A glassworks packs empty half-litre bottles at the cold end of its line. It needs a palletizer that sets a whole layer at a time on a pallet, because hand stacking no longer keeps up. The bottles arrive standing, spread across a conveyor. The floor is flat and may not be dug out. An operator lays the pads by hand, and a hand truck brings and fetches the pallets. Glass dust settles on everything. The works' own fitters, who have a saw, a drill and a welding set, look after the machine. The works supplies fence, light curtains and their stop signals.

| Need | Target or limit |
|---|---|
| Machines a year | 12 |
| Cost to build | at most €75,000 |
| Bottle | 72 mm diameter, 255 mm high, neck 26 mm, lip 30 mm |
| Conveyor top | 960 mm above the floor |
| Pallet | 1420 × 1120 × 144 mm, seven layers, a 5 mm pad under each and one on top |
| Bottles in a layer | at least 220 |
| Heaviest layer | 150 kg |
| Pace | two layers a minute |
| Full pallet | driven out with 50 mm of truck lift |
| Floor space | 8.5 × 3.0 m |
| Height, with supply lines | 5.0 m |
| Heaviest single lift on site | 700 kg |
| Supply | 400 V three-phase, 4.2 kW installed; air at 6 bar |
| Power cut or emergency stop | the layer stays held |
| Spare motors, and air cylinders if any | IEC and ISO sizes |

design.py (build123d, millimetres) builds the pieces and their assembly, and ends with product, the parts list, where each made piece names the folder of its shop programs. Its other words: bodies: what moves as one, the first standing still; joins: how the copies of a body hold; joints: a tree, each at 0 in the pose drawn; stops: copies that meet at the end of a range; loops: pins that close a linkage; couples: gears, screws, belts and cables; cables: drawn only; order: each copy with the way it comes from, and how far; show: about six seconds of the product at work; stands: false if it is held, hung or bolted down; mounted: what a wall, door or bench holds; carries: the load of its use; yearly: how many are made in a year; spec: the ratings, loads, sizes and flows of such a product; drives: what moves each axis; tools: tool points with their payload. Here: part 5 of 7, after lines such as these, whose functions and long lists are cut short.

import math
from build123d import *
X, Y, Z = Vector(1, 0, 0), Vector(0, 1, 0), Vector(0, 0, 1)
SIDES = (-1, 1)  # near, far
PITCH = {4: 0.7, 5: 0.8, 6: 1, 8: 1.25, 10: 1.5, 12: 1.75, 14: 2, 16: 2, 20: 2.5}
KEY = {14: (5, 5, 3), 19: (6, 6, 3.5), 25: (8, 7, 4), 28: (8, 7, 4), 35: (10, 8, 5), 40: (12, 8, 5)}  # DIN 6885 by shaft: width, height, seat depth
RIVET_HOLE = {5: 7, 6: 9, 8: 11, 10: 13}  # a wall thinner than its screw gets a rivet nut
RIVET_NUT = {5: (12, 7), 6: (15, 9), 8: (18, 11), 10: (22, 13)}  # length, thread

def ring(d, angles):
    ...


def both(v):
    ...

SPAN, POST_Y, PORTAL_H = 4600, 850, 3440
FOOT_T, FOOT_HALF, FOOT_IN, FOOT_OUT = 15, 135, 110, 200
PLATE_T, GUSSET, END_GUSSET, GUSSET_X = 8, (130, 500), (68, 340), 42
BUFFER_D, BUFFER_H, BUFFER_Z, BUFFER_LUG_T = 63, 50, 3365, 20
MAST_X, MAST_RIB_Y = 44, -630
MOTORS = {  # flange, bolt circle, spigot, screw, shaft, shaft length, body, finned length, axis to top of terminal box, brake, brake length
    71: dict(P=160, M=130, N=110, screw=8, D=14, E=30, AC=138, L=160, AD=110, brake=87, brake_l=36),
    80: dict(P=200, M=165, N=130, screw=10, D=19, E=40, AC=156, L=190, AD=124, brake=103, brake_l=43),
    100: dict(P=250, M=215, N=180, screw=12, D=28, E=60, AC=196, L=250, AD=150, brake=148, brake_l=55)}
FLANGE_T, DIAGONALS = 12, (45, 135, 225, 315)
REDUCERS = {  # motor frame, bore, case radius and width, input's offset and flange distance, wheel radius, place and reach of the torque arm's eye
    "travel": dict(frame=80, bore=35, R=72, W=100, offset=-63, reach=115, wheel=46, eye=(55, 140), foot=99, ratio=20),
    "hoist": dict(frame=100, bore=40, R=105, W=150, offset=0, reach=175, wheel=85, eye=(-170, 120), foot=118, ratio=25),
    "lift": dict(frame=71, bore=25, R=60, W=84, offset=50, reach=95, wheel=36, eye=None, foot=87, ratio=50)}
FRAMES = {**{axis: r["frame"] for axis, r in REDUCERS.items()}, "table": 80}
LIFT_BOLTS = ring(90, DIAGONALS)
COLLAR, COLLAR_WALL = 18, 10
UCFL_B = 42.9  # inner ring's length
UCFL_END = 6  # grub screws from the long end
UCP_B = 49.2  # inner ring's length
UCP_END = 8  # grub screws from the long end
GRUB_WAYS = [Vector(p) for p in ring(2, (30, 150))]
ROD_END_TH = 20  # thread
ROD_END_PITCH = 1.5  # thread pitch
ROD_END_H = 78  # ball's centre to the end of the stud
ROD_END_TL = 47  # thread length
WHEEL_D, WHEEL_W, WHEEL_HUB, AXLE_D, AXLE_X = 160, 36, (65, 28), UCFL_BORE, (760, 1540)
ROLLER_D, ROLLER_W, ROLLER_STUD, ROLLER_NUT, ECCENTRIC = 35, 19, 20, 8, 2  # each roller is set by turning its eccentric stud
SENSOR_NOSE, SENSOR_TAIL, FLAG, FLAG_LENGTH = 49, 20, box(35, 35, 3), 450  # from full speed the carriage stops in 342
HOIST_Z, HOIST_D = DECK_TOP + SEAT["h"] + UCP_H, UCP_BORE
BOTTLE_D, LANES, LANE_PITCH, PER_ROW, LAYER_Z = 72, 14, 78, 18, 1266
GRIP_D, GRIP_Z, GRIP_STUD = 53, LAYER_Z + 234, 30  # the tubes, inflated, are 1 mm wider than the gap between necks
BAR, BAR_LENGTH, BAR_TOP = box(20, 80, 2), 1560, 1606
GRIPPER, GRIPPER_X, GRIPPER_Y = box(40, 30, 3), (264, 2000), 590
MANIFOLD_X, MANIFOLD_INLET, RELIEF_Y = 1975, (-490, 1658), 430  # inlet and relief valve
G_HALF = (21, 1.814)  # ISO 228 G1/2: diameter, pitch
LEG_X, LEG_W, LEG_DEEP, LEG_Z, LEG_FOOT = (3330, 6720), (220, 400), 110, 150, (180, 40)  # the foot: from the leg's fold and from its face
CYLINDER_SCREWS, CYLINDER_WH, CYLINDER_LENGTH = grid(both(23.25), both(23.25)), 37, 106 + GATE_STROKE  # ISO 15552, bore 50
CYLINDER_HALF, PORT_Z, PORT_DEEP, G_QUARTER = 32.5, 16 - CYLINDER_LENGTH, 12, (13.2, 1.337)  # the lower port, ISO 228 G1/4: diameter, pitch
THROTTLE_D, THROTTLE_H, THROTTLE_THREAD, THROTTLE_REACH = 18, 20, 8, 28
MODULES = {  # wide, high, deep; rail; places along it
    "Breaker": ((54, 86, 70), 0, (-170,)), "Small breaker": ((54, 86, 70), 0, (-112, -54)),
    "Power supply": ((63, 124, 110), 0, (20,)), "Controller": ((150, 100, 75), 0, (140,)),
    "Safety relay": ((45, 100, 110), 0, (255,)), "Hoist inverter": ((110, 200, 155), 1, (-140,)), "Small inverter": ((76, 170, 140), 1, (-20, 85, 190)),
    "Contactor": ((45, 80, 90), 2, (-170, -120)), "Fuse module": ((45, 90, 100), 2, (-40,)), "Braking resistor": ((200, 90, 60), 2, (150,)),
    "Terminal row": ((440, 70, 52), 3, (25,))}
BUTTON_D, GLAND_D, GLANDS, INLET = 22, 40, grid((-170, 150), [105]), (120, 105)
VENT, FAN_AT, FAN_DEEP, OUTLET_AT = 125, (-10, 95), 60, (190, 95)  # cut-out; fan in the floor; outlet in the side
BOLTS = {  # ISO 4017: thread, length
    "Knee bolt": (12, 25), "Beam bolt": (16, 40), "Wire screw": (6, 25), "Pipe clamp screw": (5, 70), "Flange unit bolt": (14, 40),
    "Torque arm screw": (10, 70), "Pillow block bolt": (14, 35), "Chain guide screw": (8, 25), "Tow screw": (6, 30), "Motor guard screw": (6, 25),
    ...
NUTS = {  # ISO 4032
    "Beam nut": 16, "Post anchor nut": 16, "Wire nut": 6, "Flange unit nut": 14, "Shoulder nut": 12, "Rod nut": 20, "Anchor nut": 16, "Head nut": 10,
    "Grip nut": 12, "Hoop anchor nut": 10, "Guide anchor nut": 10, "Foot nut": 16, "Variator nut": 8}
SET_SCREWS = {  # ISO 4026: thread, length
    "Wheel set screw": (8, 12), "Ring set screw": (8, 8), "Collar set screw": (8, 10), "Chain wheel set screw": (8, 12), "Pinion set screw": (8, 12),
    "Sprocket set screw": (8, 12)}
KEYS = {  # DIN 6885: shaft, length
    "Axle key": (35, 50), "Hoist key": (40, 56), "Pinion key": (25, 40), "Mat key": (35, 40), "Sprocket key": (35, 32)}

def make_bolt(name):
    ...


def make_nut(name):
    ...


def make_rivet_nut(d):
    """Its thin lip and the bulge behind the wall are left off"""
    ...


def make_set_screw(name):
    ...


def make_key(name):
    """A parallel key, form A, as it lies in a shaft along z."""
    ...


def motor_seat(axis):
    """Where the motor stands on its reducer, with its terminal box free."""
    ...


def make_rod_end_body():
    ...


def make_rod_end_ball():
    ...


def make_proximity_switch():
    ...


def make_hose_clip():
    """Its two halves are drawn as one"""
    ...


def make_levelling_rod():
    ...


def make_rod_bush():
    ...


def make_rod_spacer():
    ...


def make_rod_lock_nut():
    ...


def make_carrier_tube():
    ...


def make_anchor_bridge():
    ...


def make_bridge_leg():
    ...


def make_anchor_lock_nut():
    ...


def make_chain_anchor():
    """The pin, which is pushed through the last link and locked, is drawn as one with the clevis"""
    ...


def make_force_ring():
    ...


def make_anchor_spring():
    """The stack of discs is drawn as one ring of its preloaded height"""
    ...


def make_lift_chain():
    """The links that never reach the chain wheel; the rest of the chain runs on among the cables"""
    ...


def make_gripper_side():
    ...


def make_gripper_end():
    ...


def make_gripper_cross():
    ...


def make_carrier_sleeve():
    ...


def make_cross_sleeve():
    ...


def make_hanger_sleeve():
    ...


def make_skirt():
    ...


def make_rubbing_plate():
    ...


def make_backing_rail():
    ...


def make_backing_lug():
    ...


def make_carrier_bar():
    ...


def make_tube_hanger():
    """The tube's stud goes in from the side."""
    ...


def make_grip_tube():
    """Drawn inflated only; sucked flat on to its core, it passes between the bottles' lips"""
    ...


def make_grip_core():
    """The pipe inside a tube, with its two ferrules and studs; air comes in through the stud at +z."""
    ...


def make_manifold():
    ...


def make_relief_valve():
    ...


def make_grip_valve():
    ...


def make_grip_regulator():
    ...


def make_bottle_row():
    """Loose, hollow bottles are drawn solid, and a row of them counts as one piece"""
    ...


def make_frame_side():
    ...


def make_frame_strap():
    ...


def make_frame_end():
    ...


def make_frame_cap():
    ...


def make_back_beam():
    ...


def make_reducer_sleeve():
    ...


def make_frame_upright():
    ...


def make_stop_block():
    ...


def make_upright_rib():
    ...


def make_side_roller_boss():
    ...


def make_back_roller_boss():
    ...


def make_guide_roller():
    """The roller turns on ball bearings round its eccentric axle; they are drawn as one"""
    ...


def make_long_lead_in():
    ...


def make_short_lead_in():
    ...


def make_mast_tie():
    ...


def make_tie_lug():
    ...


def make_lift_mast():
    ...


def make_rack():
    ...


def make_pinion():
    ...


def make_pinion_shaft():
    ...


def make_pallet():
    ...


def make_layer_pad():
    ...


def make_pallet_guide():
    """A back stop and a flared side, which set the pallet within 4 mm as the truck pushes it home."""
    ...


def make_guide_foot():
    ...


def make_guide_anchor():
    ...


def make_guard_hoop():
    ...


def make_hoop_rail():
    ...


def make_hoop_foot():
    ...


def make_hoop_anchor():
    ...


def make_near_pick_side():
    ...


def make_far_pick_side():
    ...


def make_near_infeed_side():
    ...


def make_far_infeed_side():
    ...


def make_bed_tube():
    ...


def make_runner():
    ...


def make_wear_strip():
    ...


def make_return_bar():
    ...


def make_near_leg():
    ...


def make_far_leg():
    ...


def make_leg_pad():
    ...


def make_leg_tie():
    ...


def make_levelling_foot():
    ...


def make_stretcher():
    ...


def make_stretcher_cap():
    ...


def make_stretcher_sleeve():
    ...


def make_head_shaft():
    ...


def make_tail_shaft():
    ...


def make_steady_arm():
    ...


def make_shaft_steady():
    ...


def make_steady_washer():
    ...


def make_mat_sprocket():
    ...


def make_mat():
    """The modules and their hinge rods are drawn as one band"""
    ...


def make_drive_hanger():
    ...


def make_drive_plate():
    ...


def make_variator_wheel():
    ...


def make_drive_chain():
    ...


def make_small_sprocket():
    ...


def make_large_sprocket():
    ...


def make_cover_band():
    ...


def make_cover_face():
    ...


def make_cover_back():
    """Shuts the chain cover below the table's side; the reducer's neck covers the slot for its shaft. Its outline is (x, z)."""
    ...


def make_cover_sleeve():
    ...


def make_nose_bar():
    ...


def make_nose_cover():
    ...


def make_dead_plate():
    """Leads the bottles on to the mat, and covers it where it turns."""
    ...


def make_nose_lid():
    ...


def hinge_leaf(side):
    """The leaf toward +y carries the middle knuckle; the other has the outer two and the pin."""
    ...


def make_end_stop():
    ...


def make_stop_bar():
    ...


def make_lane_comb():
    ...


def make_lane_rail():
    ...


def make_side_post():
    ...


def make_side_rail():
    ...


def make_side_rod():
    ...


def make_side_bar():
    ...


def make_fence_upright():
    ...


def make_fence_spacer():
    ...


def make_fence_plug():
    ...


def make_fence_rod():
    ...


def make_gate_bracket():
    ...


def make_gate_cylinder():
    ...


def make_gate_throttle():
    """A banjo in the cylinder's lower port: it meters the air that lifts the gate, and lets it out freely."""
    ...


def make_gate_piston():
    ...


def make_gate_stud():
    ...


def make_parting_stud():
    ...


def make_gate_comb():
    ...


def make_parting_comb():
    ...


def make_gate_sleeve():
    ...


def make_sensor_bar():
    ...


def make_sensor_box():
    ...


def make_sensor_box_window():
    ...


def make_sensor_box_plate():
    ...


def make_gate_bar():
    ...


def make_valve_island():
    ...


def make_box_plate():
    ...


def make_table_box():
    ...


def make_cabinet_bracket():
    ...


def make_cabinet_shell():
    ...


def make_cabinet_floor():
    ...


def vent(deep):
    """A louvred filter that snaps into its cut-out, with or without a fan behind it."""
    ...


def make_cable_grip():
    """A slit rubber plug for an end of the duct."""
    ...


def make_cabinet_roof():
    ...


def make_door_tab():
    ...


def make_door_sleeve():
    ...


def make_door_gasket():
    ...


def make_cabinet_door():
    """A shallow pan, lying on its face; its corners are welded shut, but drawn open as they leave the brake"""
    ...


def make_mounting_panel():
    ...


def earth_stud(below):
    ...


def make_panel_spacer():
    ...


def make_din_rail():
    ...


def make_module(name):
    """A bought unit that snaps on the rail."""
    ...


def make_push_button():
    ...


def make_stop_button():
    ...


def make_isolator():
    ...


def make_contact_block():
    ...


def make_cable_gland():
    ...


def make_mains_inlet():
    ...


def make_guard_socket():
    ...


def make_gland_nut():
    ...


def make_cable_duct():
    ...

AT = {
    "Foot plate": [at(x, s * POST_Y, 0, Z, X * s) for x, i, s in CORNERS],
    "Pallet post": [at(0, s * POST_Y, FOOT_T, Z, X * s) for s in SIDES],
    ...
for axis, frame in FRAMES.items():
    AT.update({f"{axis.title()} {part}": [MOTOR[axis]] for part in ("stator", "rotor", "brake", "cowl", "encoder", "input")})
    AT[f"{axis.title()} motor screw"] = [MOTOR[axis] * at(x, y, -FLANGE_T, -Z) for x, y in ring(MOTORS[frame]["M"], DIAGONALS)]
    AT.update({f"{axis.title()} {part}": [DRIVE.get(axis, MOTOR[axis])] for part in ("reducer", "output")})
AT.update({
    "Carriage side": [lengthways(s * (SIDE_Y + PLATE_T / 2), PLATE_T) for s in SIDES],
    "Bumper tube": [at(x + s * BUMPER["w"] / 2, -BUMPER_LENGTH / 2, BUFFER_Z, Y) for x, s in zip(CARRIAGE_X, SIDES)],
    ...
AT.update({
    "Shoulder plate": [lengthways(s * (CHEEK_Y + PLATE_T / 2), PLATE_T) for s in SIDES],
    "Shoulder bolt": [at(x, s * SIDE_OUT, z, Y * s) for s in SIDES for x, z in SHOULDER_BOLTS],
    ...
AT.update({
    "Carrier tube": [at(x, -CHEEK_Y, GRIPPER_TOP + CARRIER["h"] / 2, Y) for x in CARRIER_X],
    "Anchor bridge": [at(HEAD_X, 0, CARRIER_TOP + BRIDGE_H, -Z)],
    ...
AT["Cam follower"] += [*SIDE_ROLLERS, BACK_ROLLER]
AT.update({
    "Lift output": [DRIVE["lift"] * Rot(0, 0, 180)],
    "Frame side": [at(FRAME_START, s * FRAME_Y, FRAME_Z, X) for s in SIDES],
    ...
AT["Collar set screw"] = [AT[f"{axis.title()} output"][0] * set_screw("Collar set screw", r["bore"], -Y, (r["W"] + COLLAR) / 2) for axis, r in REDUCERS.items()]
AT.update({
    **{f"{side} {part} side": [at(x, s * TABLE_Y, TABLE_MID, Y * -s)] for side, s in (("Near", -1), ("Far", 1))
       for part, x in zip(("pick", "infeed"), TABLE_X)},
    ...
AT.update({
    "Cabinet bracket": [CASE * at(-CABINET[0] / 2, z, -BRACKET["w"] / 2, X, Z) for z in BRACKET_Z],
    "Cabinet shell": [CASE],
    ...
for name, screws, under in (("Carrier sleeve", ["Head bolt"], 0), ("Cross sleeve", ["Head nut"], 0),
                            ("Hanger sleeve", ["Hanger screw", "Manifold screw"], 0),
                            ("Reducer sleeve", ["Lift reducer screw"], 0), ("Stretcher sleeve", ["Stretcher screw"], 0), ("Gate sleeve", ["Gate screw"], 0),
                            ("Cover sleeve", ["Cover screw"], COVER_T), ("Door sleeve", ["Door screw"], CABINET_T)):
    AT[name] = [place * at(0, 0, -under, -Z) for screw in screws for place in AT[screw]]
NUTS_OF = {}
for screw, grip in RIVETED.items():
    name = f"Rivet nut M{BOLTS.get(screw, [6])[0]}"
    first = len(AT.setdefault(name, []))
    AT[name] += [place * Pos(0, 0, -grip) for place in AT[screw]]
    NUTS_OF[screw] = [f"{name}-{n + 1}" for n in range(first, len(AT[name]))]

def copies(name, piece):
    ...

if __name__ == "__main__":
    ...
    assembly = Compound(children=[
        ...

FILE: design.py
        *copies("Hose clip", make_hose_clip()),  # Hose clip
        *copies("Hose clip screw", make_bolt("Hose clip screw")),  # Hose clip screw
        *copies("Levelling rod", make_levelling_rod()),  # Levelling rod
        *copies("Rod bush", make_rod_bush()),  # Rod bush
        *copies("Rod lock nut", make_rod_lock_nut()),  # Rod lock nut
        *copies("Rod end", make_rod_end_body()),  # Rod end
        *copies("Rod end ball", make_rod_end_ball()),  # Rod end ball
        *copies("Rod spacer", make_rod_spacer()),  # Rod spacer
        *copies("Rod bolt", make_bolt("Rod bolt")),  # Rod bolt
        *copies("Rod nut", make_nut("Rod nut")),  # Rod nut
        *copies("Carrier tube", make_carrier_tube()),  # Carrier tube
        *copies("Anchor bridge", make_anchor_bridge()),  # Anchor bridge
        *copies("Bridge leg", make_bridge_leg()),  # Bridge leg
        *copies("Force ring", make_force_ring()),  # Force ring
        *copies("Chain anchor", make_chain_anchor()),  # Chain anchor
        *copies("Anchor spring", make_anchor_spring()),  # Anchor spring
        *copies("Anchor nut", make_nut("Anchor nut")),  # Anchor nut
        *copies("Anchor lock nut", make_anchor_lock_nut()),  # Anchor lock nut
        *copies("Lift chain", make_lift_chain()),  # Lift chain
        *copies("Gripper side", make_gripper_side()),  # Gripper side
        *copies("Gripper end", make_gripper_end()),  # Gripper end
        *copies("Gripper cross", make_gripper_cross()),  # Gripper cross
        *copies("Carrier sleeve", make_carrier_sleeve()),  # Carrier sleeve
        *copies("Cross sleeve", make_cross_sleeve()),  # Cross sleeve
        *copies("Hanger sleeve", make_hanger_sleeve()),  # Hanger sleeve
        *copies("Head bolt", make_bolt("Head bolt")),  # Head bolt
        *copies("Head nut", make_nut("Head nut")),  # Head nut
        *copies("Skirt", make_skirt()),  # Skirt
        *copies("Rubbing plate", make_rubbing_plate()),  # Rubbing plate
        *copies("Rubbing plate screw", make_bolt("Rubbing plate screw")),  # Rubbing plate screw
        *copies("Backing rail", make_backing_rail()),  # Backing rail
        *copies("Backing lug", make_backing_lug()),  # Backing lug
        *copies("Carrier bar", make_carrier_bar()),  # Carrier bar
        *copies("Tube hanger", make_tube_hanger()),  # Tube hanger
        *copies("Hanger screw", make_bolt("Hanger screw")),  # Hanger screw
        *copies("Grip tube", make_grip_tube()),  # Grip tube
        *copies("Grip core", make_grip_core()),  # Grip core
        *copies("Grip nut", make_nut("Grip nut")),  # Grip nut
        *copies("Manifold", make_manifold()),  # Manifold
        *copies("Manifold screw", make_bolt("Manifold screw")),  # Manifold screw
        *copies("Relief valve", make_relief_valve()),  # Relief valve
        *copies("Grip valve", make_grip_valve()),  # Grip valve
        *copies("Grip regulator", make_grip_regulator()),  # Grip regulator
        *copies("Valve screw", make_bolt("Valve screw")),  # Valve screw
        *copies("Bottle row", make_bottle_row()),  # Bottle row
        *copies("Frame side", make_frame_side()),  # Frame side
        *copies("Frame end", make_frame_end()),  # Frame end
        *copies("Frame cap", make_frame_cap()),  # Frame cap
        *copies("Frame strap", make_frame_strap()),  # Frame strap
        *copies("Strap screw", make_bolt("Strap screw")),  # Strap screw
        *copies("Back beam", make_back_beam()),  # Back beam
        *copies("Frame upright", make_frame_upright()),  # Frame upright
        *copies("Upright rib", make_upright_rib()),  # Upright rib
        *copies("Side roller boss", make_side_roller_boss()),  # Side roller boss
        *copies("Back roller boss", make_back_roller_boss()),  # Back roller boss
        *copies("Guide roller", make_guide_roller()),  # Guide roller
        *copies("Guide roller bolt", make_bolt("Guide roller bolt")),  # Guide roller bolt
        *copies("Long lead in", make_long_lead_in()),  # Long lead in
        *copies("Short lead in", make_short_lead_in()),  # Short lead in
        *copies("Lead in screw", make_bolt("Lead in screw")),  # Lead in screw
        *copies("Stop block", make_stop_block()),  # Stop block
        *copies("Mast tie", make_mast_tie()),  # Mast tie
        *copies("Tie lug", make_tie_lug()),  # Tie lug
        *copies("Tie bolt", make_bolt("Tie bolt")),  # Tie bolt
        *copies("Lift mast", make_lift_mast()),  # Lift mast
        *copies("Rack", make_rack()),  # Rack
        *copies("Pinion", make_pinion()),  # Pinion
        *copies("Pinion shaft", make_pinion_shaft()),  # Pinion shaft
        *copies("Reducer sleeve", make_reducer_sleeve()),  # Reducer sleeve
        *copies("Lift reducer screw", make_bolt("Lift reducer screw")),  # Lift reducer screw
        *copies("Pinion key", make_key("Pinion key")),  # Pinion key
        *copies("Pinion set screw", make_set_screw("Pinion set screw")),  # Pinion set screw
        *copies("Pallet", make_pallet()),  # Pallet
        *copies("Layer pad", make_layer_pad()),  # Layer pad
        *copies("Pallet guide", make_pallet_guide()),  # Pallet guide
        *copies("Guide foot", make_guide_foot()),  # Guide foot
        *copies("Guide anchor", make_guide_anchor()),  # Guide anchor
        *copies("Guide anchor nut", make_nut("Guide anchor nut")),  # Guide anchor nut
        *copies("Guard hoop", make_guard_hoop()),  # Guard hoop
        *copies("Hoop rail", make_hoop_rail()),  # Hoop rail
        *copies("Hoop foot", make_hoop_foot()),  # Hoop foot
        *copies("Hoop anchor", make_hoop_anchor()),  # Hoop anchor
        *copies("Hoop anchor nut", make_nut("Hoop anchor nut")),  # Hoop anchor nut
        *copies("Near pick side", make_near_pick_side()),  # Near pick side
        *copies("Far pick side", make_far_pick_side()),  # Far pick side
        *copies("Near infeed side", make_near_infeed_side()),  # Near infeed side
        *copies("Far infeed side", make_far_infeed_side()),  # Far infeed side
        *copies("Near leg", make_near_leg()),  # Near leg
        *copies("Far leg", make_far_leg()),  # Far leg
        *copies("Bed tube", make_bed_tube()),  # Bed tube
        *copies("Runner", make_runner()),  # Runner
        *copies("Wear strip", make_wear_strip()),  # Wear strip
        *copies("Return bar", make_return_bar()),  # Return bar
        *copies("Leg pad", make_leg_pad()),  # Leg pad
        *copies("Leg tie", make_leg_tie()),  # Leg tie
        *copies("Levelling foot", make_levelling_foot()),  # Levelling foot
        *copies("Foot nut", make_nut("Foot nut")),  # Foot nut
        *copies("Stretcher", make_stretcher()),  # Stretcher
        *copies("Stretcher cap", make_stretcher_cap()),  # Stretcher cap
        *copies("Stretcher sleeve", make_stretcher_sleeve()),  # Stretcher sleeve
        *copies("Stretcher screw", make_bolt("Stretcher screw")),  # Stretcher screw
        *copies("Head shaft", make_head_shaft()),  # Head shaft
        *copies("Tail shaft", make_tail_shaft()),  # Tail shaft
        *copies("Mat key", make_key("Mat key")),  # Mat key
        *copies("Sprocket key", make_key("Sprocket key")),  # Sprocket key
        *copies("Mat sprocket", make_mat_sprocket()),  # Mat sprocket
        *copies("Sprocket set screw", make_set_screw("Sprocket set screw")),  # Sprocket set screw
        *copies("Mat", make_mat()),  # Mat
        *copies("Drive hanger", make_drive_hanger()),  # Drive hanger
        *copies("Drive plate", make_drive_plate()),  # Drive plate
        *copies("Variator nut", make_nut("Variator nut")),  # Variator nut
        *copies("Cover back", make_cover_back()),  # Cover back
        *copies("Steady arm", make_steady_arm()),  # Steady arm
        *copies("Shaft steady", make_shaft_steady()),  # Shaft steady
        *copies("Steady washer", make_steady_washer()),  # Steady washer
        *copies("Steady screw", make_bolt("Steady screw")),  # Steady screw
        *copies("Variator wheel", make_variator_wheel()),  # Variator wheel
        *copies("Variator screw", make_bolt("Variator screw")),  # Variator screw
        *copies("Drive chain", make_drive_chain()),  # Drive chain
        *copies("Small sprocket", make_small_sprocket()),  # Small sprocket
        *copies("Large sprocket", make_large_sprocket()),  # Large sprocket
        *copies("Cover band", make_cover_band()),  # Cover band
        *copies("Cover face", make_cover_face()),  # Cover face
        *copies("Cover sleeve", make_cover_sleeve()),  # Cover sleeve
        *copies("Cover screw", make_bolt("Cover screw")),  # Cover screw
        *copies("Nose bar", make_nose_bar()),  # Nose bar
        *copies("Nose cover", make_nose_cover()),  # Nose cover
        *copies("Dead plate", make_dead_plate()),  # Dead plate
        *copies("Nose lid", make_nose_lid()),  # Nose lid
        *copies("Nose screw", make_bolt("Nose screw")),  # Nose screw
        *copies("End stop", make_end_stop()),  # End stop
        *copies("Stop bar", make_stop_bar()),  # Stop bar
        *copies("Lane comb", make_lane_comb()),  # Lane comb
        *copies("Lane rail", make_lane_rail()),  # Lane rail
        *copies("Comb screw", make_bolt("Comb screw")),  # Comb screw
        *copies("Side post", make_side_post()),  # Side post
        *copies("Side post screw", make_bolt("Side post screw")),  # Side post screw
        *copies("Side bar", make_side_bar()),  # Side bar
        *copies("Side rail", make_side_rail()),  # Side rail
        *copies("Side rod", make_side_rod()),  # Side rod
        *copies("Side rod screw", make_bolt("Side rod screw")),  # Side rod screw
        *copies("Photocell", make_proximity_switch()),  # Photocell
        *copies("Fence upright", make_fence_upright()),  # Fence upright
        *copies("Fence rod", make_fence_rod()),  # Fence rod
        *copies("Fence plug", make_fence_plug()),  # Fence plug
        *copies("Fence spacer", make_fence_spacer()),  # Fence spacer
        *copies("Fence screw", make_bolt("Fence screw")),  # Fence screw
        *copies("Gate bracket", make_gate_bracket()),  # Gate bracket
        *copies("Gate cylinder", make_gate_cylinder()),  # Gate cylinder
        *copies("Gate piston", make_gate_piston()),  # Gate piston
        *copies("Gate throttle", make_gate_throttle()),  # Gate throttle
        *copies("Cylinder screw", make_bolt("Cylinder screw")),  # Cylinder screw
        *copies("Gate bracket screw", make_bolt("Gate bracket screw")),  # Gate bracket screw
        *copies("Gate stud", make_gate_stud()),  # Gate stud
        *copies("Gate bar", make_gate_bar()),  # Gate bar
        *copies("Gate comb", make_gate_comb()),  # Gate comb
        *copies("Parting stud", make_parting_stud()),  # Parting stud
        *copies("Parting comb", make_parting_comb()),  # Parting comb
        *copies("Gate sleeve", make_gate_sleeve()),  # Gate sleeve
        *copies("Sensor bar", make_sensor_bar()),  # Sensor bar
        *copies("Lane sensor", make_proximity_switch()),  # Lane sensor
        *copies("Sensor box", make_sensor_box()),  # Sensor box
        *copies("Sensor box window", make_sensor_box_window()),  # Sensor box window
        *copies("Sensor box plate", make_sensor_box_plate()),  # Sensor box plate
        *copies("Gate screw", make_bolt("Gate screw")),  # Gate screw
        *copies("Valve island", make_valve_island()),  # Valve island
        *copies("Table box", make_table_box()),  # Table box
        *copies("Box plate", make_box_plate()),  # Box plate
        *copies("Table device screw", make_bolt("Table device screw")),  # Table device screw
        *copies("Cabinet bracket", make_cabinet_bracket()),  # Cabinet bracket
        *copies("Cabinet shell", make_cabinet_shell()),  # Cabinet shell
        *copies("Cabinet floor", make_cabinet_floor()),  # Cabinet floor
        *copies("Cabinet roof", make_cabinet_roof()),  # Cabinet roof
        *copies("Door tab", make_door_tab()),  # Door tab
        *copies("Door gasket", make_door_gasket()),  # Door gasket
        *copies("Cabinet door", make_cabinet_door()),  # Cabinet door
        *copies("Door sleeve", make_door_sleeve()),  # Door sleeve
        *copies("Door screw", make_bolt("Door screw")),  # Door screw
        *copies("Hinge", hinge_leaf(-1)),  # Hinge
        *copies("Hinge leaf", hinge_leaf(1)),  # Hinge leaf
        *copies("Filter fan", vent(FAN_DEEP)),  # Filter fan
        *copies("Outlet filter", vent(12)),  # Outlet filter
        *copies("Cable grip", make_cable_grip()),  # Cable grip
        *copies("Hinge screw", make_bolt("Hinge screw")),  # Hinge screw
        *copies("Mounting panel", make_mounting_panel()),  # Mounting panel
        *copies("Earth stud", earth_stud(13)),  # Earth stud
        *copies("Bonding stud", earth_stud(0)),  # Bonding stud
        *copies("Panel spacer", make_panel_spacer()),  # Panel spacer
        *copies("Panel screw", make_bolt("Panel screw")),  # Panel screw
        *copies("Cabinet screw", make_bolt("Cabinet screw")),  # Cabinet screw
        *copies("Din rail", make_din_rail()),  # Din rail
        *copies("Din rail screw", make_bolt("Din rail screw")),  # Din rail screw
        *copies("Breaker", make_module("Breaker")),  # Breaker
        *copies("Small breaker", make_module("Small breaker")),  # Small breaker
        *copies("Power supply", make_module("Power supply")),  # Power supply
        *copies("Controller", make_module("Controller")),  # Controller
        *copies("Safety relay", make_module("Safety relay")),  # Safety relay
        *copies("Hoist inverter", make_module("Hoist inverter")),  # Hoist inverter
        *copies("Small inverter", make_module("Small inverter")),  # Small inverter
        *copies("Contactor", make_module("Contactor")),  # Contactor
        *copies("Fuse module", make_module("Fuse module")),  # Fuse module
        *copies("Braking resistor", make_module("Braking resistor")),  # Braking resistor
        *copies("Terminal row", make_module("Terminal row")),  # Terminal row
        *copies("Push button", make_push_button()),  # Push button
        *copies("Stop button", make_stop_button()),  # Stop button
        *copies("Isolator", make_isolator()),  # Isolator
        *copies("Contact block", make_contact_block()),  # Contact block
        *copies("Isolator block", make_contact_block()),  # Isolator block
        *copies("Cable gland", make_cable_gland()),  # Cable gland
        *copies("Mains inlet", make_mains_inlet()),  # Mains inlet
        *copies("Guard socket", make_guard_socket()),  # Guard socket
        *copies("Gland nut", make_gland_nut()),  # Gland nut
        *copies("Rivet nut M5", make_rivet_nut(5)),  # Rivet nut M5
        *copies("Rivet nut M6", make_rivet_nut(6)),  # Rivet nut M6
        *copies("Rivet nut M8", make_rivet_nut(8)),  # Rivet nut M8
        *copies("Rivet nut M10", make_rivet_nut(10)),  # Rivet nut M10
        *copies("Cable duct", make_cable_duct()),  # Cable duct
    ])


# The product

def each(*names):
    """The copies of these pieces."""
    return [copy for name in names for copy in (name if isinstance(name, list) else some(name, *range(1, len(AT[name]) + 1)) if name in AT else [name])]


def some(name, *numbers):
    return [f"{name}-{n}" for n in numbers]


def paired(a, b, how="weld"):
    """Joins two rows of copies in their order; the shorter row is shared out evenly."""
    a, b = each(a), each(b)
    count = max(len(a), len(b))
    return [[a[k * len(a) // count], b[k * len(b) // count], how] for k in range(count)]


def crossed(a, b):
    return [[p, q, "weld"] for p in each(a) for q in each(b)]


def made(finish, material="mild steel S235"):
    return {"material": material, "finish": finish}


def bought(name, material, finish, grams, *threads):
    return {"bought": name, "material": material, "finish": finish, "grams": grams, **({"threads": list(threads)} if threads else {})}


def male(d, start, way, length, pitch=None):
    return {"male": True, "d": d, "pitch": pitch or PITCH[d], "from": Vector(start), "to": Vector(start) + way * length}


def female(*thread):
    return {**male(*thread), "male": False}


def case_threads(axis):
    m, seat = MOTORS[FRAMES[axis]], motor_seat(axis) if axis in REDUCERS else Location()
    flange = [female(m["screw"], (seat * Pos(x, y)).position, seat.z_axis.direction, 16) for x, y in ring(m["M"], DIAGONALS)]
    return flange + [female(8, (x, y, -REDUCERS[axis]["foot"]), Z, 20) for x, y in LIFT_BOLTS if axis == "lift"]


def rivet_nut(d):
    long, thread = RIVET_NUT[d]
    return bought(f"knurled flush rivet nut M{d}", "steel", ZINC, round(long * (RIVET_HOLE[d] ** 2 - d ** 2) * 0.0055, 1),
                  female(d, (0, 0, thread - long), -Z, thread))


def grub_threads(shaft, z):
    return [female(8, way * shaft / 2 + Z * z, way, 5.5) for way in GRUB_WAYS]


def collar_thread(axis):
    return female(8, (0, -REDUCERS[axis]["bore"] / 2, (REDUCERS[axis]["W"] + COLLAR) / 2), -Y, COLLAR_WALL)


WHITE, ORANGE, DARK, BEIGE, YELLOW = "#ece8dc paint", "#e8501e paint", "#3a2a1e paint", "#d9cfae paint", "#e9a825 plastic"
ZINC, BRIGHT = "zinc steel", "bright steel"
C45, S355, STAINLESS, ALUMINIUM, SHEET = "steel C45", "structural steel S355", "stainless steel 304", "aluminium 6063-T6", "steel DC01"
UCFL, UCP = "two-bolt flange bearing, series 207, bore 35, tapped for two grub screws", "plummer bearing, series 208, bore 40, tapped for two grub screws"
SURFACE_HINGE = "surface hinge 120 x 50, black die-cast"
GE30, ROD_EYE = "maintenance-free spherical plain bearing GE 30 UK-2RS, PTFE-lined, sealed", "rod end M20 x 1.5, male, right-hand, bore 20, 42.5 kN"
GRIP_TUBE = "inflatable gripping tube 53 x 1500 on a steel core, rated 2 bar"
CYLINDER = "low-friction ISO air cylinder 50 x 250 with two reed switches, 1178 N at 6 bar"
INPUT_BOX = "AS-Interface input box 24 V, IP65, with a window over its lamps"
BRAKE_MOTORS = {"travel": "IEC brake motor 80 B5, 0.75 kW, 1400 rpm, 400 V, 8 N m brake, with encoder",
                "hoist": "IEC brake motor 100L B5, 2.2 kW, 1430 rpm, 400 V, 25 N m brake, with encoder",
                "lift": "IEC brake motor 71 B5, 0.37 kW, 1370 rpm, 400 V, 4 N m brake, with encoder",
                "table": "IEC brake motor 80 B5, 0.55 kW, 1400 rpm, 400 V, 8 N m brake, with encoder"}
GEARS = {"travel": "worm reducer size 63, 20:1, hollow shaft 35, with torque arm",
         "hoist": "helical-bevel reducer 25:1, 450 N m, hollow shaft 40, with torque arm",
         "lift": "worm reducer size 50, 50:1, hollow shaft 25, with output flange", "table": "disc variator with helical reducer, set to 65:1, shaft 35"}

PIECES = {
    "Foot plate": made(WHITE),
    "Pallet post": made(WHITE),
    "Table post": made(WHITE),
    "Post cap": made(WHITE),
    "Foot gusset": made(WHITE),
    "End gusset": made(WHITE),
    "Cross beam": made(WHITE),
    "Outer corner plate": made(WHITE),
    "Inner corner plate": made(WHITE),
    "Knee brace": made(WHITE),
    "Knee pad": made(WHITE),
    "Knee lug": made(WHITE),
    "Long beam": made(WHITE),
    "Beam end plate": made(WHITE),
    "Rail": made("bright steel"),
    "Buffer lug": made(WHITE),
    "Buffer": bought("rubber crane buffer 63 x 50, 200 J, stud M10", "rubber NR", "black rubber", 260, male(10, (0, 0, 0), -Z, BUFFER_LUG_T)),
    "Floor tie": made("#55503f paint"),
    "Guide bar": made(WHITE),
    "Post anchor": bought("bonded anchor stud M16", "steel", ZINC, 60, male(16, (0, 0, FOOT_T), Z, 24)),
    "Festoon mast": made(WHITE),
    "Mast rib": made(WHITE),
    "Festoon wire": bought("festoon wire 6 mm with rolled M6 ends", "steel", ZINC, 1050, male(6, (0, 0, 0), Z, 40),
                           male(6, (0, 0, SPAN + 2 * (MAST_X + 30)), -Z, 40)),
    "Trolley": bought("festoon trolley for 6 mm wire, three-way saddle", "PA6", YELLOW, 180),
    "Festoon clamp": bought("festoon end clamp for 6 mm wire, three-way saddle", "PA6", YELLOW, 170, female(6, (0, 0, 26), -Z, 22)),
    "Air pipe": made(WHITE),
    "Pipe clamp": bought("split pipe clamp 26.9 on a riser block", "PP", "grey plastic", 90),
    "Air unit": bought("air shut-off valve and regulator G1/2, 6 bar, with gauge and 26.9 compression end", "aluminium", "#4f6b55 paint", 900),
    "Carriage side": made(WHITE),
    "Bumper tube": made(WHITE),
    "Carriage strut": made(WHITE),
    "Deck beam": made(WHITE),
    "Bearing seat": made(WHITE),
    "Roller block": made(WHITE),
    "Cam follower": bought("sealed stud track roller 35 x 19, stud M16 x 1.5, 2 mm eccentric, with lock nut", "bearing steel 100Cr6", BRIGHT, 180,
                           male(16, (0, 0, 0), -Z, ROLLER_STUD, 1.5)),
    "Idle axle": made(BRIGHT, C45),
    "Drive axle": made(BRIGHT, C45),
    "Wheel": made(WHITE, C45),
    "Guide wheel": made(WHITE, C45),
    "Flange unit": bought(UCFL, "cast iron", WHITE, 770),
    "Flange unit race": bought(UCFL, "bearing steel 100Cr6 with rubber seals", BRIGHT, 264),
    "Flange unit ring": bought(UCFL, "bearing steel 100Cr6", BRIGHT, 216, *grub_threads(AXLE_D, UCFL_B - UCFL_END)),
    "Torque pad": made(WHITE),
    "Hoist shaft": made(BRIGHT, C45),
    "Chain wheel": bought("pocket chain wheel for 7 x 21 chain, 10 pockets, bore 40 with keyway", "case-hardening steel 16MnCr5", "blackened steel", 5200,
                          female(8, (0, -HOIST_D / 2, 32), -Y, 15)),
    "Pillow block": bought(UCP, "cast iron", WHITE, 1380),
    "Pillow block race": bought(UCP, "bearing steel 100Cr6 with rubber seals", BRIGHT, 341),
    "Pillow block ring": bought(UCP, "bearing steel 100Cr6", BRIGHT, 279, *grub_threads(HOIST_D, UCP_B - UCP_END)),
    "Chain guide": made(WHITE),
    "Chain fairlead": made(WHITE),
    "Chain stripper": made(WHITE),
    "Chain stop": bought("clamp-on end stop for 7 x 21 chain", "steel", ZINC, 420),
    "Final limit switch": bought("roller-lever limit switch, two positive-break contacts, 24 V 3 A, with plug", "zinc", "grey paint", 220),
    "Bucket wrap": made(WHITE),
    "Bucket side": made(WHITE),
    "Tow post": made(WHITE),
    "Tow arm": made(WHITE),
    "Tow plate": made(WHITE),
    "Motor guard": made(WHITE),
    "Switch lug": made(WHITE),
    "Travel flag": made(WHITE),
    "Proximity switch": bought("inductive proximity switch M12 x 1, 24 V, 8 mm range, with lock nut and plug", "brass", "chrome", 40,
                               male(12, (0, 0, 0), -Z, SENSOR_NOSE, 1)),
    "Carriage box": bought("terminal box 200 x 120 x 80, IP65, 400 V 16 A, with keyed plugs", "aluminium", WHITE, 1400),
    "Travel stator": bought(BRAKE_MOTORS["travel"], "aluminium", WHITE, 8200),
    "Travel rotor": bought(BRAKE_MOTORS["travel"], C45, BRIGHT, 2300),
    "Travel brake": bought(BRAKE_MOTORS["travel"], "steel", "blackened steel", 1900),
    "Travel cowl": bought(BRAKE_MOTORS["travel"], "steel", WHITE, 400),
    "Travel encoder": bought(BRAKE_MOTORS["travel"], "aluminium", "black paint", 300),
    "Travel reducer": bought(GEARS["travel"], "aluminium", WHITE, 4300, *case_threads("travel")),
    "Travel output": bought(GEARS["travel"], C45, BRIGHT, 1500, collar_thread("travel")),
    "Travel input": bought(GEARS["travel"], "case-hardening steel 16MnCr5", BRIGHT, 500),
    "Hoist stator": bought(BRAKE_MOTORS["hoist"], "aluminium", WHITE, 19000),
    "Hoist rotor": bought(BRAKE_MOTORS["hoist"], C45, BRIGHT, 6000),
    "Hoist brake": bought(BRAKE_MOTORS["hoist"], "steel", "blackened steel", 4800),
    "Hoist cowl": bought(BRAKE_MOTORS["hoist"], "steel", "#8a7a62 paint", 700),
    "Hoist encoder": bought(BRAKE_MOTORS["hoist"], "aluminium", "black paint", 300),
    "Hoist reducer": bought(GEARS["hoist"], "cast iron", WHITE, 17500, *case_threads("hoist")),
    "Hoist output": bought(GEARS["hoist"], C45, BRIGHT, 7500, collar_thread("hoist")),
    "Hoist input": bought(GEARS["hoist"], "case-hardening steel 16MnCr5", BRIGHT, 1200),
    "Lift stator": bought(BRAKE_MOTORS["lift"], "aluminium", ORANGE, 4700),
    "Lift rotor": bought(BRAKE_MOTORS["lift"], C45, BRIGHT, 1400),
    "Lift brake": bought(BRAKE_MOTORS["lift"], "steel", "blackened steel", 1100),
    "Lift cowl": bought(BRAKE_MOTORS["lift"], "steel", ORANGE, 300),
    "Lift encoder": bought(BRAKE_MOTORS["lift"], "aluminium", "black paint", 300),
    "Lift reducer": bought(GEARS["lift"], "aluminium", ORANGE, 2900, *case_threads("lift")),
    "Lift output": bought(GEARS["lift"], C45, BRIGHT, 800, collar_thread("lift")),
    "Lift input": bought(GEARS["lift"], "case-hardening steel 16MnCr5", BRIGHT, 300),
    "Table stator": bought(BRAKE_MOTORS["table"], "aluminium", WHITE, 7000),
    "Table rotor": bought(BRAKE_MOTORS["table"], C45, BRIGHT, 2000),
    "Table brake": bought(BRAKE_MOTORS["table"], "steel", "blackened steel", 1900),
    "Table cowl": bought(BRAKE_MOTORS["table"], "steel", WHITE, 400),
    "Table encoder": bought(BRAKE_MOTORS["table"], "aluminium", "black paint", 300),
    "Table reducer": bought(GEARS["table"], "cast iron", WHITE, 26000, *case_threads("table")),
    "Table output": bought(GEARS["table"], C45, BRIGHT, 3300),
    "Table input": bought(GEARS["table"], C45, BRIGHT, 1500),
    "Shoulder plate": made(ORANGE),
    "Elbow plate": made(ORANGE),
    "Elbow tube": made(ORANGE),
    "Wrist plate": made(ORANGE),
    "Arm chord": made(ORANGE),
    "Cross tube": made(ORANGE),
    "Pivot boss": made(ORANGE),
    "Gear boss": made(ORANGE),
    "Gear sector": made(ORANGE, C45),
    "Sector dowel": bought("hardened dowel pin ISO 8734 8 m6 x 40", "bearing steel 100Cr6", BRIGHT, 16),
    "Pivot race": bought(GE30, "bearing steel 100Cr6", BRIGHT, 85),
    "Pivot ball": bought(GE30, "bearing steel 100Cr6", BRIGHT, 75),
    "Pivot spacer": made(ZINC),
    "Pivot pin": made(BRIGHT, C45),
    "Keeper": made(ZINC),
    "Link brace": made(ORANGE),
    "Half brace": made(ORANGE),
    "Hose bar": made(ORANGE),
    "Hose clip": bought("twin hose clamp 14 and 10", "PP", "#e8501e plastic", 15),
    "Levelling rod": made(ORANGE),
    "Rod bush": made(ORANGE),
    "Rod lock nut": {"bought": "ISO4035 M20x1.5"},
    "Rod end": bought(ROD_EYE, "steel", ZINC, 246, male(ROD_END_TH, (0, 0, ROD_END_TL - ROD_END_H), -Z, ROD_END_TL, ROD_END_PITCH)),
    "Rod end ball": bought(ROD_EYE, "bearing steel 100Cr6", "chrome", 94),
    "Rod spacer": made(ZINC),
    "Carrier tube": made(ORANGE),
    "Anchor bridge": made(ORANGE),
    "Bridge leg": made(ORANGE),
    "Force ring": bought("ring force sensor M16, 20 kN, 24 V, switches when the chain goes slack", "stainless steel", BRIGHT, 90),
    "Chain anchor": bought("chain end clevis for 7 x 21 chain, stud M16", "alloy steel 42CrMo4", ZINC, 380, male(16, (0, 0, -40), -Z, 43)),
    "Anchor spring": bought("disc spring stack 40 x 16.3 x 2, twelve discs, preloaded to 4 kN", "spring steel", "blackened steel", 200),
    "Anchor lock nut": {"bought": "ISO4035 M16"},
    "Lift chain": bought("hoist chain 7 x 21 EN 818-7 grade T, breaking load 61 kN", "alloy steel", ZINC, 950),
    "Gripper side": made(ORANGE),
    "Gripper end": made(ORANGE),
    "Gripper cross": made(ORANGE),
    "Carrier sleeve": made(ZINC),
    "Cross sleeve": made(ZINC),
    "Hanger sleeve": made(ZINC),
    "Skirt": made(ORANGE),
    "Rubbing plate": made("stainless steel", STAINLESS),
    "Backing rail": made(ORANGE),
    "Backing lug": made(ORANGE),
    "Carrier bar": made("aluminium", ALUMINIUM),
    "Tube hanger": made("aluminium", ALUMINIUM),
    "Grip tube": bought(GRIP_TUBE, "rubber NR", "black rubber", 550),
    "Grip core": bought(GRIP_TUBE, "steel", ZINC, 1250, *[male(12, (0, 0, s * BAR_LENGTH / 2), Z * s, GRIP_STUD) for s in SIDES]),
    "Manifold": bought("air manifold rail 30 x 30, G1/2 elbow inlet, 15 push-in outlets 8 mm", "aluminium", "anodised aluminium", 2300,
                       *[female(6, (0, y, 0), -Z, 18) for y in both(GRIPPER_Y)], female(G_HALF[0], (0, RELIEF_Y, 0), -Z, 14, G_HALF[1])),
    "Relief valve": bought("air relief valve G1/2, sealed at 1.3 bar", "brass", "brass", 120, male(G_HALF[0], (0, 0, 0), -Z, 12, G_HALF[1])),
    "Grip valve": bought("bistable 3/2 solenoid valve G1/2 24 V 3 W with check valve and pressure switch; its pilot and ejector have a 6 bar port of their own",
                         "aluminium", "#5a6fa8 paint", 850),
    "Grip regulator": bought("air regulator G1/2 with gauge and 6 bar through port, knob locked at 1 bar", "aluminium", WHITE, 600),
    "Bottle row": {**bought("row of 18 empty 0.5 l bottles", "glass", "clear", PER_ROW * 380), "prop": True},
    "Frame side": made(ORANGE),
    "Frame end": made(ORANGE),
    "Frame cap": made(ORANGE),
    "Frame strap": made(ZINC),
    "Back beam": made(ORANGE),
    "Frame upright": made(ORANGE),
    "Upright rib": made(ORANGE),
    "Side roller boss": made(ORANGE),
    "Back roller boss": made(ORANGE),
    "Guide roller": bought("polyamide track roller 50 on ball bearings, eccentric axle tapped M12", "steel", "white plastic", 190, female(12, (0, 0, 0), Z, 22)),
    "Long lead in": made("stainless steel", STAINLESS),
    "Short lead in": made("stainless steel", STAINLESS),
    "Stop block": made(WHITE),
    "Mast tie": made(DARK),
    "Tie lug": made(DARK),
    "Lift mast": made(DARK),
    "Rack": made(DARK, S355),
    "Pinion": made("blackened steel", C45),
    "Pinion shaft": made(BRIGHT, C45),
    "Reducer sleeve": made(ZINC),
    "Pallet": {**bought("bulk-glass pallet 1420 x 1120", "pine", "pine", 28000), "prop": True},
    "Layer pad": {**bought("corrugated layer pad 1420 x 1120", "PP", "#ddd3c8 plastic", 1000), "prop": True},
    "Pallet guide": made(DARK),
    "Guide foot": made(DARK),
    "Guide anchor": bought("bonded anchor stud M10", "steel", ZINC, 14, male(10, (0, 0, PLATE_T), Z, 15)),
    "Guard hoop": made(DARK),
    "Hoop rail": made(DARK),
    "Hoop foot": made(DARK),
    "Hoop anchor": bought("bonded anchor stud M10", "steel", ZINC, 14, male(10, (0, 0, PLATE_T), Z, 15)),
    "Near pick side": made(WHITE),
    "Far pick side": made(WHITE),
    "Near infeed side": made(WHITE),
    "Far infeed side": made(WHITE),
    "Near leg": made(WHITE),
    "Far leg": made(WHITE),
    "Bed tube": made(WHITE),
    "Runner": made(WHITE),
    "Wear strip": bought("clip-on wear strip for 20 mm bar, UHMW polyethylene", "HDPE", "white plastic", 660),
    "Return bar": made(WHITE),
    "Leg pad": made(WHITE),
    "Leg tie": made(WHITE),
    "Levelling foot": bought("levelling foot M16 x 135, base 80, 800 kg", "steel", ZINC, 480, male(16, (0, 0, 35), Z, LEG_Z - 15)),
    "Stretcher": made("#55503f paint"),
    "Stretcher cap": made("#55503f paint"),
    "Stretcher sleeve": made(ZINC),
    "Head shaft": made(BRIGHT, C45),
    "Tail shaft": made(BRIGHT, C45),
    "Mat sprocket": bought("mat sprocket, 20 teeth of 25.4, bore 35 with keyway", "PA6", "black plastic", 520, female(8, (-AXLE_D / 2, 0, 21), -X, 12.5)),
    "Mat": bought("modular flat-top conveyor belt, 25.4 pitch, 1200 wide", "acetal (POM)", "#b9b6ab plastic", 86000),
    "Drive hanger": made(WHITE),
    "Drive plate": made(WHITE),
    "Cover back": made(WHITE),
    "Steady arm": made(WHITE),
    "Shaft steady": made("black plastic", "acetal (POM)"),
    "Steady washer": bought("large washer ISO 7093 M8", "steel", ZINC, 6),
    "Variator wheel": bought(GEARS["table"], "bakelite", "black plastic", 400),
    "Drive chain": bought("roller chain 12B-1, simplex, 54 pitches", "steel", "grey steel", 1280),
    "Small sprocket": bought("sprocket 12B-1, 15 teeth, bore 35 with keyway", "steel C45", BRIGHT, 900, female(8, (-AXLE_D / 2, 0, 20), -X, 14.5)),
    "Large sprocket": bought("sprocket 12B-1, 19 teeth, bore 35 with keyway", "steel C45", BRIGHT, 1250, female(8, (-AXLE_D / 2, 0, 20), -X, 14.5)),
    "Cover band": made(WHITE),
    "Cover face": made(WHITE),
    "Cover sleeve": made(WHITE),
    "Nose bar": made(WHITE),
    "Nose cover": made(WHITE),
    "Dead plate": made("stainless steel", STAINLESS),
    "Nose lid": made(WHITE),
    "End stop": made("stainless steel", STAINLESS),
    "Stop bar": made("stainless steel", STAINLESS),
    "Lane comb": made("stainless steel", STAINLESS),
    "Lane rail": made("stainless steel", STAINLESS),
    "Side post": made(WHITE),
    "Side bar": made(WHITE),
    "Side rail": made("stainless steel", STAINLESS),
    "Side rod": made("stainless steel", STAINLESS),
    "Photocell": bought("diffuse photocell M12 x 1 for clear glass, 24 V, with lock nut and plug", "brass", "chrome", 40,
                        male(12, (0, 0, 0), -Z, SENSOR_NOSE, 1)),
    "Fence upright": made(ORANGE, S355),
    "Fence rod": made(ORANGE, S355),
    "Fence plug": bought("ribbed plug for 25 x 4 tube", "LDPE", "#e8501e plastic", 4),
    "Fence spacer": made(ZINC),
    "Gate bracket": made(WHITE),
    "Gate cylinder": bought(CYLINDER, "aluminium", "anodised aluminium", 1620, *[female(8, (x, y, 0), -Z, 16) for x, y in CYLINDER_SCREWS],
                            female(G_QUARTER[0], (0, -CYLINDER_HALF, PORT_Z), Y, PORT_DEEP, G_QUARTER[1])),
    "Gate piston": bought(CYLINDER, "chromed steel C45", "chrome", 980, male(16, (0, 0, CYLINDER_WH), Z, 32, 1.5)),
    "Gate throttle": bought("one-way flow control valve G1/4, meter-in, banjo with 8 mm push-in inlet and self-locking needle", "brass", "chrome", 45,
                            male(G_QUARTER[0], (0, 0, 0), -Z, THROTTLE_THREAD, G_QUARTER[1])),
    "Gate stud": made(ZINC),
    "Gate bar": made("stainless steel", STAINLESS),
    "Gate comb": made("stainless steel", STAINLESS),
    "Parting stud": made(ZINC),
    "Parting comb": made("stainless steel", STAINLESS),
    "Gate sleeve": made(ZINC),
    "Sensor bar": made("stainless steel", STAINLESS),
    "Lane sensor": bought("diffuse photocell M12 x 1 for clear glass, AS-Interface, 24 V, with lock nut and tee plug", "brass", "chrome", 40,
                          male(12, (0, 0, 0), -Z, SENSOR_NOSE, 1)),
    "Sensor box": bought(INPUT_BOX, "aluminium", WHITE, 800),
    "Sensor box window": bought(INPUT_BOX, "PC", "dark grey plastic", 45),
    "Sensor box plate": made(WHITE),
    "Valve island": bought("valve island, ten 5/3 closed-centre solenoid valves G1/4, 24 V 2 W, with exhaust throttles", "aluminium",
                           "#cfccc4 paint", 4200),
    "Table box": bought("terminal box 280 x 170 x 110, IP65, 400 V 16 A, with keyed plugs", "steel", WHITE, 2600),
    "Box plate": made(WHITE),
    "Cabinet bracket": made(WHITE),
    "Cabinet shell": made(BEIGE, SHEET),
    "Cabinet floor": made(BEIGE, SHEET),
    "Cabinet roof": made(BEIGE, SHEET),
    "Door tab": made(BEIGE),
    "Door gasket": bought("self-adhesive EPDM foam strip 8 x 5.5, squeezed to 4", "foam", "grey rubber", 60),
    "Cabinet door": made(BEIGE, SHEET),
    "Door sleeve": made(BEIGE),
    "Hinge": bought(SURFACE_HINGE, "zinc", "black paint", 170),
    "Hinge leaf": bought(SURFACE_HINGE, "zinc", "black paint", 140),

    "Filter fan": bought("snap-in filter fan 24 V 5 W, 55 m3/h, cut-out 125", "ABS V0", "light grey plastic", 600),
    "Outlet filter": bought("snap-in outlet filter, cut-out 125", "ABS V0", "light grey plastic", 170),
    "Cable grip": bought("slit cable entry grommet 56 x 46, three ways", "rubber EPDM", "black rubber", 50),
    "Mounting panel": made(ZINC, "galvanised steel DX51D"),
    "Earth stud": bought("earth stud M6 with toothed lock washer, ring lug and nut", "brass", "brass", 10, male(6, (0, 0, 0), -Z, 13)),
    "Bonding stud": bought("weld-on earth stud M6 with toothed lock washer, ring lug and nut", "steel", "copper", 7),
    "Panel spacer": made(BEIGE),
    "Din rail": bought("top-hat rail 35 x 7.5, 500 long", "steel", ZINC, 170),
    "Breaker": bought("circuit breaker, three poles, 400 V 16 A", "PA6 V0", "light grey plastic", 360),
    "Small breaker": bought("circuit breaker, three poles, 400 V 4 A", "PA6 V0", "light grey plastic", 360),
    "Power supply": bought("rail power supply 400 V to 24 V 10 A", "aluminium", "aluminium", 1000),
    "Controller": bought("programmable controller 24 V, 24 inputs, 40 outputs, four encoder counters, AS-Interface master", "PC-ABS V0",
                         "dark grey plastic", 600),
    "Safety relay": bought("safety relay 24 V, four two-channel inputs, six safe outputs, monitored reset", "PA6 V0", YELLOW, 300),
    "Hoist inverter": bought("fan-cooled frequency inverter 400 V 3 kW, 7.2 A, 11 A peak, with safe torque off, brake output and chopper", "PC-ABS V0",
                             "dark grey plastic", 2400),
    "Small inverter": bought("fan-cooled frequency inverter 400 V 1.1 kW, 3 A, 4.5 A peak, with safe torque off and brake output", "PC-ABS V0",
                             "dark grey plastic", 1300),
    "Contactor": bought("contactor 400 V 18 A, coil 24 V", "PA6 V0", "light grey plastic", 480),
    "Fuse module": bought("electronic fuse module 24 V, four channels of 2 A", "PA6 V0", "light grey plastic", 200),
    "Braking resistor": bought("braking resistor 150 ohm 400 W in a cage, with thermal switch", "aluminium", "aluminium", 1100),
    "Terminal row": bought("row of 80 double-deck rail terminals 2.5 mm2, 24 A, with earth terminals", "PA6 V0", "grey plastic", 950),
    "Push button": bought("push button 22 mm", "PA6", "black plastic", 30, male(BUTTON_D, (0, 0, 0), -Z, 12, 1.5)),
    "Stop button": bought("emergency stop button 22 mm, 40 mm head, twist release", "PA6", "red plastic", 50, male(BUTTON_D, (0, 0, 0), -Z, 12, 1.5)),
    "Isolator": bought("lockable isolator handle, 22 mm centre fixing", "PA6", "#6b2418 plastic", 90, male(BUTTON_D, (0, 0, 0), -Z, 12, 1.5)),
    "Contact block": bought("contact block, two contacts 24 V 3 A, with fixing ring", "PA6 V0", "grey plastic", 30, female(BUTTON_D, (0, 0, 0), Z, 12, 1.5)),
    "Isolator block": bought("main switch, three poles, 400 V 25 A, with fixing ring", "PA6 V0", "grey plastic", 120, female(BUTTON_D, (0, 0, 0), Z, 12, 1.5)),
    "Cable gland": bought("cable gland M40 x 1.5", "PA6", "light grey plastic", 60, male(GLAND_D, (0, 0, 0), -Z, 12, 1.5)),
    "Mains inlet": bought("appliance inlet IEC 60309, 400 V 16 A, five poles, M40 neck", "PA6 V0", "light grey plastic", 220,
                          male(GLAND_D, (0, 0, 0), -Z, 12, 1.5)),
    "Guard socket": bought("keyed panel socket, 19 poles, 24 V, M40 neck", "PA6 V0", "black plastic", 90, male(GLAND_D, (0, 0, 0), -Z, 12, 1.5)),
    "Gland nut": bought("gland lock nut M40 x 1.5", "PA6", "light grey plastic", 10, female(GLAND_D, (0, 0, 0), Z, 7, 1.5)),
    "Rivet nut M5": rivet_nut(5),
    "Rivet nut M6": rivet_nut(6),
    "Rivet nut M8": rivet_nut(8),
    "Rivet nut M10": rivet_nut(10),
    "Cable duct": made(WHITE),
    # Screws and nuts on whatever moves are set with medium threadlocker; washers are left off
    **{name: {"bought": f"ISO4017 M{d}x{length}"} for name, (d, length) in BOLTS.items()},
    **{name: {"bought": f"ISO4032 M{d}"} for name, d in NUTS.items()},
    **{name: {"bought": f"ISO4026 M{d}x{length}"} for name, (d, length) in SET_SCREWS.items()},
    **{name: bought(f"parallel key DIN 6885 A {KEY[d][0]} x {KEY[d][1]} x {length}", C45, BRIGHT, round(KEY[d][0] * KEY[d][1] * length * 0.0076))
       for name, (d, length) in KEYS.items()},
}

POSTS, LEGS = each("Pallet post", "Table post"), each("Near leg", "Far leg")
PICK_SIDES, INFEED_SIDES = each("Near pick side", "Far pick side"), each("Near infeed side", "Far infeed side")
BOSSES = each(some("Pivot boss", 1, 2, 3, 4), some("Gear boss", 1, 2), some("Pivot boss", 5, 6), some("Gear boss", 3, 4), some("Pivot boss", 7, 8))  # two at each pivot
HELD_ROWS, STANDING_ROWS = each("Bottle row")[:LANES], each("Bottle row")[LANES:]
UNDER_ROLLERS, FRAME_ROLLERS = each("Cam follower")[:4], each("Cam follower")[4:]

RIVETED_INTO = {
    "Tie bolt": "Pallet post", "Motor guard screw": "Tow post-1", "Carriage box screw": "Tow arm", "Hose clip screw": "Hose bar",
    "Rubbing plate screw": "Skirt",
    "Lead in screw": each("Frame side", "Frame end"), "Stretcher screw": LEGS, "Cover screw": "Far pick side",
    "Nose screw": some("Nose bar", 1, 1, 1, 2, 2, 2) + PICK_SIDES * 2, "Comb screw": PICK_SIDES * 2 + INFEED_SIDES * 2, "Side post screw": PICK_SIDES,
    "Fence screw": PICK_SIDES, "Gate bracket screw": PICK_SIDES + INFEED_SIDES, "Table device screw": each("Near pick side", "Box plate", "Sensor box plate"),
    "Hinge screw": each("Nose lid", "Nose cover") * 4 + each("Cabinet shell", "Cabinet door") * 4, "Din rail screw": "Mounting panel",
    "Earth stud": "Mounting panel", "Limit switch screw": "Carriage strut", "Strap screw": "Frame side-1"}

JOINS = [  # MAG fillet welds in steel, TIG in stainless steel and aluminium; rails, guide bars and rack are stitch welded; no bead is drawn
    *paired("Foot plate", POSTS), *paired("Post cap", POSTS), *paired("Foot gusset", POSTS), *paired("Foot gusset", "Foot plate"),
    *paired("End gusset", POSTS), *paired("End gusset", "Foot plate"), *paired("Cross beam", POSTS),
    *paired("Outer corner plate", POSTS), *paired("Outer corner plate", "Cross beam"), *paired("Inner corner plate", POSTS),
         *paired("Inner corner plate", "Cross beam"),
    *paired("Knee brace", POSTS), *paired("Knee pad", "Knee brace"), *paired("Knee lug", "Long beam"), *paired("Beam end plate", "Long beam"),
    *paired("Rail", "Long beam"), *paired("Buffer lug", "Long beam"), *paired("Floor tie", some("Foot plate", 1, 2)), *paired("Guide bar", "Pallet post"),
    *paired("Festoon mast", "Cross beam"), *paired("Mast rib", "Cross beam"), *paired("Mast rib", "Festoon mast"),
    *paired("Pipe clamp", "Air pipe", "clamp"), *paired("Air unit", "Air pipe", "crimp"),  # a compression fitting, whose nut closes a ring on the pipe
    *crossed("Bumper tube", "Carriage side"), *crossed("Carriage strut", "Carriage side"), *crossed("Deck beam", "Carriage side"),
    *paired("Bearing seat", "Deck beam"), *paired("Chain fairlead", "Deck beam"), *paired("Chain stripper", "Chain fairlead"),
         *paired(each("Torque pad", "Switch lug"), ["Carriage side-1", "Deck beam-2", "Carriage side-2"]), *paired("Roller block", "Carriage side"),
         *paired("Bucket side", "Bucket wrap"), *paired("Bucket wrap", "Deck beam"),
    *paired("Tow post", "Carriage side"), *paired("Tow post", ["Deck beam-1"]), *paired("Tow arm", "Tow post"), *paired("Tow plate", "Tow arm"),
         *paired("Travel flag", ["Long beam-2"]),
    *crossed("Elbow tube", "Elbow plate"), *paired("Cross tube", BOSSES),
    *paired("Arm chord", [*BOSSES[:4], *BOSSES[10:]]), *paired("Arm chord", BOSSES[4:10]), *paired("Hose bar", some("Cross tube", 1, 3, 5, 6)),
    *paired("Link brace", some("Arm chord", 3, 4)), *paired("Half brace", some("Arm chord", 4, 3)), *paired("Half brace", "Link brace"),
    *paired("Pivot race", BOSSES, "press"), *paired("Sector dowel", "Gear boss", "press"), *paired("Rod bush", "Levelling rod"),
    *crossed("Carrier tube", "Wrist plate"), *crossed("Bridge leg", ["Carrier tube-2", "Anchor bridge-1"]), *paired("Lift chain", "Chain anchor", "linked"),
    *crossed("Gripper end", "Gripper side"), *crossed("Gripper cross", "Gripper side"), *paired("Skirt", "Gripper side"),
         *paired("Backing lug", "Gripper side"), *paired("Backing lug", "Backing rail"), *paired("Tube hanger", "Carrier bar"),
    *paired(STANDING_ROWS, "Mat", "rests"),
    *paired("Frame side", "Back beam"), *crossed("Frame end", "Frame side"), *paired("Frame cap", "Frame side"), *paired("Frame upright", "Back beam"),
    *paired("Upright rib", "Frame upright"), *paired("Upright rib", "Back beam"), *paired("Side roller boss", "Frame upright"),
    *paired("Side roller boss", "Upright rib"), *paired("Back roller boss", "Back beam"), *paired("Tie lug", "Mast tie"), *paired("Pallet guide", "Guide foot"),
    *paired("Stop block", some("Foot plate", 1, 2) + some("Pallet post", 2, 2, 1, 2)), *paired("Mast tie", "Lift mast"), *paired("Rack", "Lift mast"),
         *paired("Layer pad", "Pallet", "rests"), *paired("Hoop rail", "Guard hoop"), *paired("Hoop foot", "Guard hoop"),
    *paired(PICK_SIDES, INFEED_SIDES), *crossed(some("Bed tube", 1, 2, 3) + some("Return bar", 1, 2) + each("Drive hanger", "Nose bar-1"), PICK_SIDES),
    *crossed(some("Bed tube", 4, 5, 6, 7) + some("Return bar", 3, 4) + ["Nose bar-2"], INFEED_SIDES), *crossed("Runner", "Bed tube"),
         *paired("Wear strip", "Runner", "clamp"),
    *paired(LEGS, each("Near pick side", "Near infeed side", "Far pick side", "Far infeed side")), *paired("Leg pad", LEGS),
    *paired("Leg tie", "Near leg"), *paired("Leg tie", "Far leg"), *paired("Box plate", "Near pick side"),
         *paired(each("Cover band", "Cover sleeve"), "Cover face"),
    *crossed("Lane rail", each("End stop", "Lane comb")), *paired("Stop bar", "End stop"), *paired("Side bar", "Side post"), *paired("Side rod", "Side rail"),
         *paired("Fence plug", "Fence upright", "press"),
    *paired(each("Gate comb", "Parting comb"), "Gate bar"), *paired("Sensor bar", ["Lane comb-2"]), *paired("Sensor box plate", ["Side bar-1"]),
    *paired("Drive plate", "Drive hanger"), *paired("Cover back", "Far pick side"), *paired("Steady arm", ["Bed tube-1"]), *paired("Stretcher cap", "Stretcher"),
    *crossed(each("Fence rod")[:4], some("Fence upright", 1, 2)), *crossed(each("Fence rod")[4:], some("Fence upright", 3, 4)),
    *paired(each("Cabinet bracket", "Cable duct"), ["Table post-1"]), *paired(each("Cabinet floor", "Cabinet roof", "Door tab", "Panel spacer"), "Cabinet shell"),
    *paired("Door sleeve", "Cabinet door"), *paired("Bonding stud", each("Cabinet shell", "Cabinet door")), *paired("Cable grip", "Cable duct", "press"),
    *paired(each("Filter fan", "Outlet filter"), each("Cabinet floor", "Cabinet shell"), "snap"),
    *paired("Door gasket", "Cabinet shell", "glue"), *[join for name, (_, rail, _) in MODULES.items()
                                                       for join in paired(name, some("Din rail", rail + 1), "snap")],
    *[join for screw, hosts in RIVETED_INTO.items() for join in paired(NUTS_OF[screw], hosts, "crimp")],  # rivet nuts are upset in their holes
]


def pairs(name, *numbers):
    """The near and the far copy at each of these stations."""
    return some(name, *[2 * n - k for n in numbers for k in (1, 0)])


def pin_set(*pivots):
    """What stands still with the plates at these pivots."""
    return each(some("Pivot pin", *pivots), some("Keeper", *pivots), *[pairs(name, *pivots) for name in ("Keeper screw", "Pivot ball", "Pivot spacer")])


def rod_pivots(*numbers):
    return each(*[some(name, *numbers) for name in ("Rod end ball", "Rod spacer", "Rod bolt", "Rod nut")])


def arm_frame(n, chords, bosses, pivots):
    return each(pairs("Arm chord", chords), pairs("Pivot boss", bosses), some("Cross tube", *pivots), pairs("Pivot race", *pivots), f"Hose bar-{n}",
                *[pairs(name, n) for name in ("Gear boss", "Gear sector")], each("Sector dowel")[4 * n - 4:4 * n], each("Sector screw")[8 * n - 8:8 * n],
                each("Hose clip")[3 * n - 3:3 * n], each("Hose clip screw")[3 * n - 3:3 * n], NUTS_OF["Hose clip screw"][3 * n - 3:3 * n])


def standing(axis):
    return each(*[f"{axis} {part}" for part in ("stator", "brake", "cowl", "encoder", "reducer", "motor screw")])


def rings(n):
    return pairs("Flange unit ring", n) + pairs("Ring set screw", 2 * n - 1, 2 * n)


BODIES = {
    "portal": [],
